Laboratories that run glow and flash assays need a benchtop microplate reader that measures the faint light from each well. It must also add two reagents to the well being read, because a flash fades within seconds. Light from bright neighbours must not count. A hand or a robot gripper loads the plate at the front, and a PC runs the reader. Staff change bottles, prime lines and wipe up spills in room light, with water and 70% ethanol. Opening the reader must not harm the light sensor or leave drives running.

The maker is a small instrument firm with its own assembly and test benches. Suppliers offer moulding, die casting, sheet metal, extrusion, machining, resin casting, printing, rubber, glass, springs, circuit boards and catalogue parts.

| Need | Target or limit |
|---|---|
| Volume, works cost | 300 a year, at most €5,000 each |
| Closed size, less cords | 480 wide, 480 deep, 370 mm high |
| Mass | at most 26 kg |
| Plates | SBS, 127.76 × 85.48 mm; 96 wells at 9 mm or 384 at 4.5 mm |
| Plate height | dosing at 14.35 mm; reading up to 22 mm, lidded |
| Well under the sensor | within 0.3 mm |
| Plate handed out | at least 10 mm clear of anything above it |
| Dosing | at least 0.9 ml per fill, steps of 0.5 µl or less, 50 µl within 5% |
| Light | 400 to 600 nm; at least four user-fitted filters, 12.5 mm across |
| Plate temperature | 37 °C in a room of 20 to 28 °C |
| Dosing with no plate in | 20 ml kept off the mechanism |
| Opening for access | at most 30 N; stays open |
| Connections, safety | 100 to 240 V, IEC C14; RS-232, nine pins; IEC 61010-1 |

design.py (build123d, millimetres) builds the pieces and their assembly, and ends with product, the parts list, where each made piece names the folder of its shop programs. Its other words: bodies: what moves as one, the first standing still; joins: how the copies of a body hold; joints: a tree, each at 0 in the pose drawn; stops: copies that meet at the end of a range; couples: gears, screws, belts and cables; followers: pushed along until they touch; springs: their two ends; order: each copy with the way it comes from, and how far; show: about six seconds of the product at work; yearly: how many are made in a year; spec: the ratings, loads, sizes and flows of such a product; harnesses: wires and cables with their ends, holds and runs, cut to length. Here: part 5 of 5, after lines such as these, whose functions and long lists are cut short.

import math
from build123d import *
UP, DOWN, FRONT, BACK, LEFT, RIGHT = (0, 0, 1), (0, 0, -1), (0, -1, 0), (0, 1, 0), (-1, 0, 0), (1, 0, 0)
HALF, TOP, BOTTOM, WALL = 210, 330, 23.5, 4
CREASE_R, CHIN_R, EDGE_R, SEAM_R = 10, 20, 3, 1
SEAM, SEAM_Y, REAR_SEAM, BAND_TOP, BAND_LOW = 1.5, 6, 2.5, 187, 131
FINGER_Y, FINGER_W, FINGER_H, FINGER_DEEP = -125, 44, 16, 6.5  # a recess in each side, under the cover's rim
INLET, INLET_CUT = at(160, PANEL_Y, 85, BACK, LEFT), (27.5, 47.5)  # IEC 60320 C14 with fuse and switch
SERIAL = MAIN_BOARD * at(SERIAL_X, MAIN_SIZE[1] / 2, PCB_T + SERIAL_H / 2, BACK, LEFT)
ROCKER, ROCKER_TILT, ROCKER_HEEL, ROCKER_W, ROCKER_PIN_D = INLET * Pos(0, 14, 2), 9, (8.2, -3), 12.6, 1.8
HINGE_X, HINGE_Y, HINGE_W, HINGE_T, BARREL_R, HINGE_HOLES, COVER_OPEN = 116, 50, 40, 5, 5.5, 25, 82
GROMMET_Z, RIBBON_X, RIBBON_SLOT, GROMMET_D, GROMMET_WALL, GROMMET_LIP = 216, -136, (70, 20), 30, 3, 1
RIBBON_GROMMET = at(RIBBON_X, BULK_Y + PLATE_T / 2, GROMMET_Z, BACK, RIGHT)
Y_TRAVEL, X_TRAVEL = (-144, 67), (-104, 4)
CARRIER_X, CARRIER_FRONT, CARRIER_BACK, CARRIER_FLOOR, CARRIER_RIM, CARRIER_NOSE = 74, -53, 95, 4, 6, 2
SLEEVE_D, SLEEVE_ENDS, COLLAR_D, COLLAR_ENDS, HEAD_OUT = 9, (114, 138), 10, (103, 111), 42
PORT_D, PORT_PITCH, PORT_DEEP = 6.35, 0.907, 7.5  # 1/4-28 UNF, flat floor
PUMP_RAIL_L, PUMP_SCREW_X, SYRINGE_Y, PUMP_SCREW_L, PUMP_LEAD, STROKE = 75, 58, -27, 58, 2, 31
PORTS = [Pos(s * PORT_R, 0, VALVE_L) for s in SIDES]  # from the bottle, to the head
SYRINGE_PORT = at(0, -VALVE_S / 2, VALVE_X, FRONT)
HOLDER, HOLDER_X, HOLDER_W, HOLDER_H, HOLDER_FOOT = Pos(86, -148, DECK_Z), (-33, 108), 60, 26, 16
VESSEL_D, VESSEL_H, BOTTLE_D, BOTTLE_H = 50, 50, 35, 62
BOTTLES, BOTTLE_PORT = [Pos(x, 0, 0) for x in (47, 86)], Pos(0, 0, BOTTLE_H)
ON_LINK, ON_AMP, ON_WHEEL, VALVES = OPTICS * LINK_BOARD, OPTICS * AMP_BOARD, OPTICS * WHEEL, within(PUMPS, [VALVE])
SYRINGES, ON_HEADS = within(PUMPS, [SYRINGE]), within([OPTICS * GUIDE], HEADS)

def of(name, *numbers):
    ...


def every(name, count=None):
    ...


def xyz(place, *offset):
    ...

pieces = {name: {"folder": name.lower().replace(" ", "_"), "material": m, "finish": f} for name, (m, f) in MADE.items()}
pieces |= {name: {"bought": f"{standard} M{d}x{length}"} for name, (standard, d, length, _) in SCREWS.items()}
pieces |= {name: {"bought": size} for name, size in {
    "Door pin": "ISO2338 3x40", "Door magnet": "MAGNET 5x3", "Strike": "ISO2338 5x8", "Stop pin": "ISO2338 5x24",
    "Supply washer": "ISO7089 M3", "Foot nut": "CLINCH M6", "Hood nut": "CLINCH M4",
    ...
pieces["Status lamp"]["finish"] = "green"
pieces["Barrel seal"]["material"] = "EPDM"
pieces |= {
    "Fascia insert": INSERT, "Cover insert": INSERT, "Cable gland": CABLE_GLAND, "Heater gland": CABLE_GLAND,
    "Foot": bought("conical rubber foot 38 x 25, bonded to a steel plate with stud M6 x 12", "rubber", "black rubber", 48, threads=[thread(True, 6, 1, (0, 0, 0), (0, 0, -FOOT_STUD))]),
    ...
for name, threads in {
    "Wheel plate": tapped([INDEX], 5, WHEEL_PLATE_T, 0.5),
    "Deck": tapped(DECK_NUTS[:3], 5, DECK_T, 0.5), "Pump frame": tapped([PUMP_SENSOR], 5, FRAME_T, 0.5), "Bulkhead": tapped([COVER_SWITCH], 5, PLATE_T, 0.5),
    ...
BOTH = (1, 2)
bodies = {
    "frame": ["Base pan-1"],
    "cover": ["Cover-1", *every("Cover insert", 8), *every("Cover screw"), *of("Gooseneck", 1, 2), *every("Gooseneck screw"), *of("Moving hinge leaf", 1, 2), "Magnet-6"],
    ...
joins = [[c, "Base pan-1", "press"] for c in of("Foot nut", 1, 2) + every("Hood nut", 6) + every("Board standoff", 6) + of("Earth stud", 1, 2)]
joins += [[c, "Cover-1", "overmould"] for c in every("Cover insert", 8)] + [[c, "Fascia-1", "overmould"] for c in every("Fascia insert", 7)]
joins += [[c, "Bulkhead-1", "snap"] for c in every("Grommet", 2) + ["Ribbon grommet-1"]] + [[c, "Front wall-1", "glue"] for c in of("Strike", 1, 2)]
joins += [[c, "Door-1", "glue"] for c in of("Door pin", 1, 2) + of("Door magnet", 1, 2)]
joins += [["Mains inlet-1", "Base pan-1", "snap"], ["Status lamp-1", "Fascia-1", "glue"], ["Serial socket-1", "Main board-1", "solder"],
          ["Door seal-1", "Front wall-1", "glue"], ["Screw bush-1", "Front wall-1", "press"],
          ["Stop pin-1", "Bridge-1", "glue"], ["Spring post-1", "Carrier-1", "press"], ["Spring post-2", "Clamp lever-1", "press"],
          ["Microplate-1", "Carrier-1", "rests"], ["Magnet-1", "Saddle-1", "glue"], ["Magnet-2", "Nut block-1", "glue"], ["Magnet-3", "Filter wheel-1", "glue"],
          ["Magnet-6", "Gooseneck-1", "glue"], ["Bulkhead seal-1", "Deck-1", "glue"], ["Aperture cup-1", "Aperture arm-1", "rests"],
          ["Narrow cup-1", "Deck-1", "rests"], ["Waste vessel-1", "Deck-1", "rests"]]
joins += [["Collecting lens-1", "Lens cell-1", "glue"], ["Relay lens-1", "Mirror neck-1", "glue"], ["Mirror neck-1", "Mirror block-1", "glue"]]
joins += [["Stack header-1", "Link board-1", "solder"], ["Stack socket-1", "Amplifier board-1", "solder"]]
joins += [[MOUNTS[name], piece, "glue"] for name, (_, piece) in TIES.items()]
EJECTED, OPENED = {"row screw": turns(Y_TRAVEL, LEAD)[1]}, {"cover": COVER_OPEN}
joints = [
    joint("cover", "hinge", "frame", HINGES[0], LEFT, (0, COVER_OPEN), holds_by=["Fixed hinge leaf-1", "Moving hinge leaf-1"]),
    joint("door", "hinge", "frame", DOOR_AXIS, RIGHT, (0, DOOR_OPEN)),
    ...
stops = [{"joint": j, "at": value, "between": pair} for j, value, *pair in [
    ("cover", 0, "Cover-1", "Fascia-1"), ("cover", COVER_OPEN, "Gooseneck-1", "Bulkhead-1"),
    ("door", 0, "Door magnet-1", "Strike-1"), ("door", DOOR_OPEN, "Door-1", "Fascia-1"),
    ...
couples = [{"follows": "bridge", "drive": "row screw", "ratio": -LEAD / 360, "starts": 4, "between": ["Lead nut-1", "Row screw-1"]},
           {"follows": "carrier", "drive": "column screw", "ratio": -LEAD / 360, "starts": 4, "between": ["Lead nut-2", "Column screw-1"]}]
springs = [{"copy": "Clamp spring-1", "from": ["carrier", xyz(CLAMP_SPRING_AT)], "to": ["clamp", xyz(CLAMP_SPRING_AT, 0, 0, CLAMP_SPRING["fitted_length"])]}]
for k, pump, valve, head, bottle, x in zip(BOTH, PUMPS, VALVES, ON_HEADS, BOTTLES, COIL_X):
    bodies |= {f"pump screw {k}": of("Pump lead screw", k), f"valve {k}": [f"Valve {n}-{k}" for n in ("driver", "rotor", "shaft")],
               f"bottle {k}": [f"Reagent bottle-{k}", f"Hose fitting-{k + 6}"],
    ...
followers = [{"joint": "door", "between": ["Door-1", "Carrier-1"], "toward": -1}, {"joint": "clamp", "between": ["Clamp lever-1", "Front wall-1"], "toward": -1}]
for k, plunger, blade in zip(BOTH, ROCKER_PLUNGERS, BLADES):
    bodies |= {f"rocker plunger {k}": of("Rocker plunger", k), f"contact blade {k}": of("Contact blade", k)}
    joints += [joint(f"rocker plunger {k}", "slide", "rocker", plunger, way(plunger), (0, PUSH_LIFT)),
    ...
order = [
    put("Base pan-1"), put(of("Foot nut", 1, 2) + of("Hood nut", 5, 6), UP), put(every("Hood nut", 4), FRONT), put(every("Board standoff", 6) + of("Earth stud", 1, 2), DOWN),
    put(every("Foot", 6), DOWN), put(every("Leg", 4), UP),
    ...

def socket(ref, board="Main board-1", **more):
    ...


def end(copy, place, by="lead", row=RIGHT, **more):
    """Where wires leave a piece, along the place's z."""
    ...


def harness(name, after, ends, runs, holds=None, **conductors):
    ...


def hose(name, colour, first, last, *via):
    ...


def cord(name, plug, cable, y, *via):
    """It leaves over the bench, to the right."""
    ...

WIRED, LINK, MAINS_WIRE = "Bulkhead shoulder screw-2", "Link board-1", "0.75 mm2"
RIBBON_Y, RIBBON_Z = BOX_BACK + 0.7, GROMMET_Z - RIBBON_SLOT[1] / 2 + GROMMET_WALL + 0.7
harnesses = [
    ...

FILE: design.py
    harness("Ribbon", WIRED, {"main": socket("J8", exit=FRONT), "link": socket("J1", LINK, exit=LEFT)},
            [{"via": ["main", 138, [RIBBON_X, RIBBON_Y, 52], "wall", 79, [RIBBON_X, RIBBON_Y, RIBBON_Z], "slot", 227, [RIBBON_X, ON_LINK.position.Y, RIBBON_Z], "link"],
              "dressed": True}],
            {"wall": {"by": "tape", "on": "Rear wall-1", "at": [RIBBON_X, RIBBON_Y, 160], "along": UP, "row": RIGHT},
             "slot": {"by": "tape", "on": "Ribbon grommet-1", "at": [RIBBON_X, RIBBON_GROMMET.position.Y, RIBBON_Z], "along": FRONT, "row": RIGHT}},
            cables=[{"kind": "rainbow ribbon 40-way", "from": "main", "to": "link", "amps": 0.4}]),
    hose("Suction hose 1", "clear", 1, 7, 160, [75, -90, 302], [115, -132, 296]), hose("Suction hose 2", "clear", 3, 8, 135, [168, -115, 299]),
    hose("Delivery hose 1", "black", 2, 5, 135, [90, -72, 306], [128, -66, 308]),  # black, so that they lead no light to the well
    hose("Delivery hose 2", "black", 4, 6, 105, [166, -72, 310], [146, -62, 304]),
    cord("Mains cord", end("Mains inlet-1", INLET * Pos(0, -13.5, 3), "C13"), {"kind": "black mains cord 3x0.75", "d": 6, "amps": 1.8}, 355, 490, [200, 330, 15], [350, 365, 3]),
    cord("Serial cord", end("Serial socket-1", SERIAL * Pos(0, 0, 6.2), "D-sub 9"), {"kind": "black serial cable", "d": 5, "amps": 0.01}, 377, 610, [90, 330, 8], [300, 378, 2.5]),
]


def act(name, joint_name, span, grip, place, by, curve):
    return {"act": name, "joint": joint_name, "from": span[0], "to": span[1], "grip": grip, "at": xyz(place), "hold": "Base pan-1", "by": by, "curve": curve, "source": "worked"}


def flow(k, angle):
    """Between the first syringe and one of its hoses; the second injector is the same."""
    return {"of": "water", "bar": 3, "in": xyz(VALVES[0] * SYRINGE_PORT, 0, 0, -PORT_DEEP - 1), "out": xyz(VALVES[0] * PORTS[k], 0, 0, -PORT_DEEP - 1),
            "open": {"valve 1": angle}, "shut": {"valve 1": 180 - angle}, "bore": 0.8}


spec = {
    "size": [2 * HALF, 2 * HALF + 5, TOP], "grams": 23000, "volts": 230, "watts": 150, "hot": dict.fromkeys(of("Heater foil", 1, 2), 50),
    "mates": [["Carrier-1", "SBS nest"], ["Microplate-1", "SBS plate"], ["Microplate-1", "wells 96"], ["Valve body-1", "1/4-28 port"]],
    "wetted": [f"{name}-{k}" for name in ("Barrel", "Barrel seal", "Barrel cap", "Piston", "Valve body", "Valve rotor", "Head tip", "Head ferrule", "Reagent bottle") for k in BOTH]
    + every("Hose fitting", 8) + ["Waste vessel-1"],
    "meets": ["water", "ethanol"], "range_c": [10, 45],
    "flows": [flow(0, 0), flow(1, 180)],
    "work": [{"drive": "row screw", "by": "motor", "out": "bridge", "travel": Y_TRAVEL[1] - Y_TRAVEL[0], "newtons": 30, "rated": 550},
             {"drive": "column screw", "by": "motor", "out": "carrier", "travel": X_TRAVEL[1] - X_TRAVEL[0], "newtons": 10, "rated": 260},
             {"drive": "pump screw 1", "by": "motor", "out": "piston 1", "travel": STROKE, "newtons": 20, "rated": 260}],
    "acts": [
        act("switch on", "rocker", (0, 2 * ROCKER_TILT), "Mains rocker-1", ROCKER * Pos(7, 0, 3.5),
            of("Rocker spring", 1, 2) + [[f"Rocker plunger-{k}", f"Contact blade-{k}"] for k in BOTH], [[0, 2.9], [6.6, 2.6], [11.4, -0.7], [2 * ROCKER_TILT, -1.1]]),
        act("lift the cover", "cover", (0, COVER_OPEN), "Cover-1", Pos(HALF - SEAM_R, FINGER_Y - 10, BAND_TOP + SEAM / 2), [["Fixed hinge leaf-1", "Moving hinge leaf-1"], "friction of the bought hinges"],
            [[0, 17], [30, 17], [60, 15], [COVER_OPEN, 13]]),
        act("lift a reagent bottle out", "bottle 1", (0, HOLDER_H + 4), "Reagent bottle-1", HOLDER * BOTTLES[0] * Pos(0, -BOTTLE_D / 2, 40), ["weight"], [[0, 0.15], [HOLDER_H + 4, 0.2]]),
        act("draw a head out to prime it", "head 2", (0, HEAD_OUT), "Head sleeve-2", ON_HEADS[1] * Pos(-SLEEVE_D / 2, 0, sum(SLEEVE_ENDS) / 2),
            [["Head ring-2", "Head guide-1"], "the hose's stiffness"], [[0, 3], [6, 2.5], [8, 0.3], [HEAD_OUT, 0.5]]),
        {"act": "plate in nest", "mate": "SBS plate", "hold": "Carrier-1", "by": ["weight"], "curve": [[0, 0.5], [CARRIER_RIM, 1]], "source": "worked"},
    ],
}
DOSE = -360 * 20 / PUMP_LEAD
product = {
    "name": "Microplate luminometer with two injectors", "yearly": 300,
    "pieces": pieces, "bodies": bodies, "joins": joins, "joints": joints, "stops": stops, "couples": couples, "springs": springs, "order": order, "harnesses": harnesses,
    "followers": followers,
    "show": [{"light": True, "seconds": 0.3}, {"move": EJECTED, "seconds": 1.3}, {"move": {"row screw": 0}, "seconds": 1.2}, {"move": OPENED, "seconds": 1},
             {"move": {"valve 1": 180, "valve 2": 180}, "seconds": 0.4}, {"move": {"pump screw 1": DOSE, "pump screw 2": DOSE, "column screw": 4455}, "seconds": 1.5},
             {"move": {"cover": 0}, "seconds": 0.8}],
    "spec": spec,
}
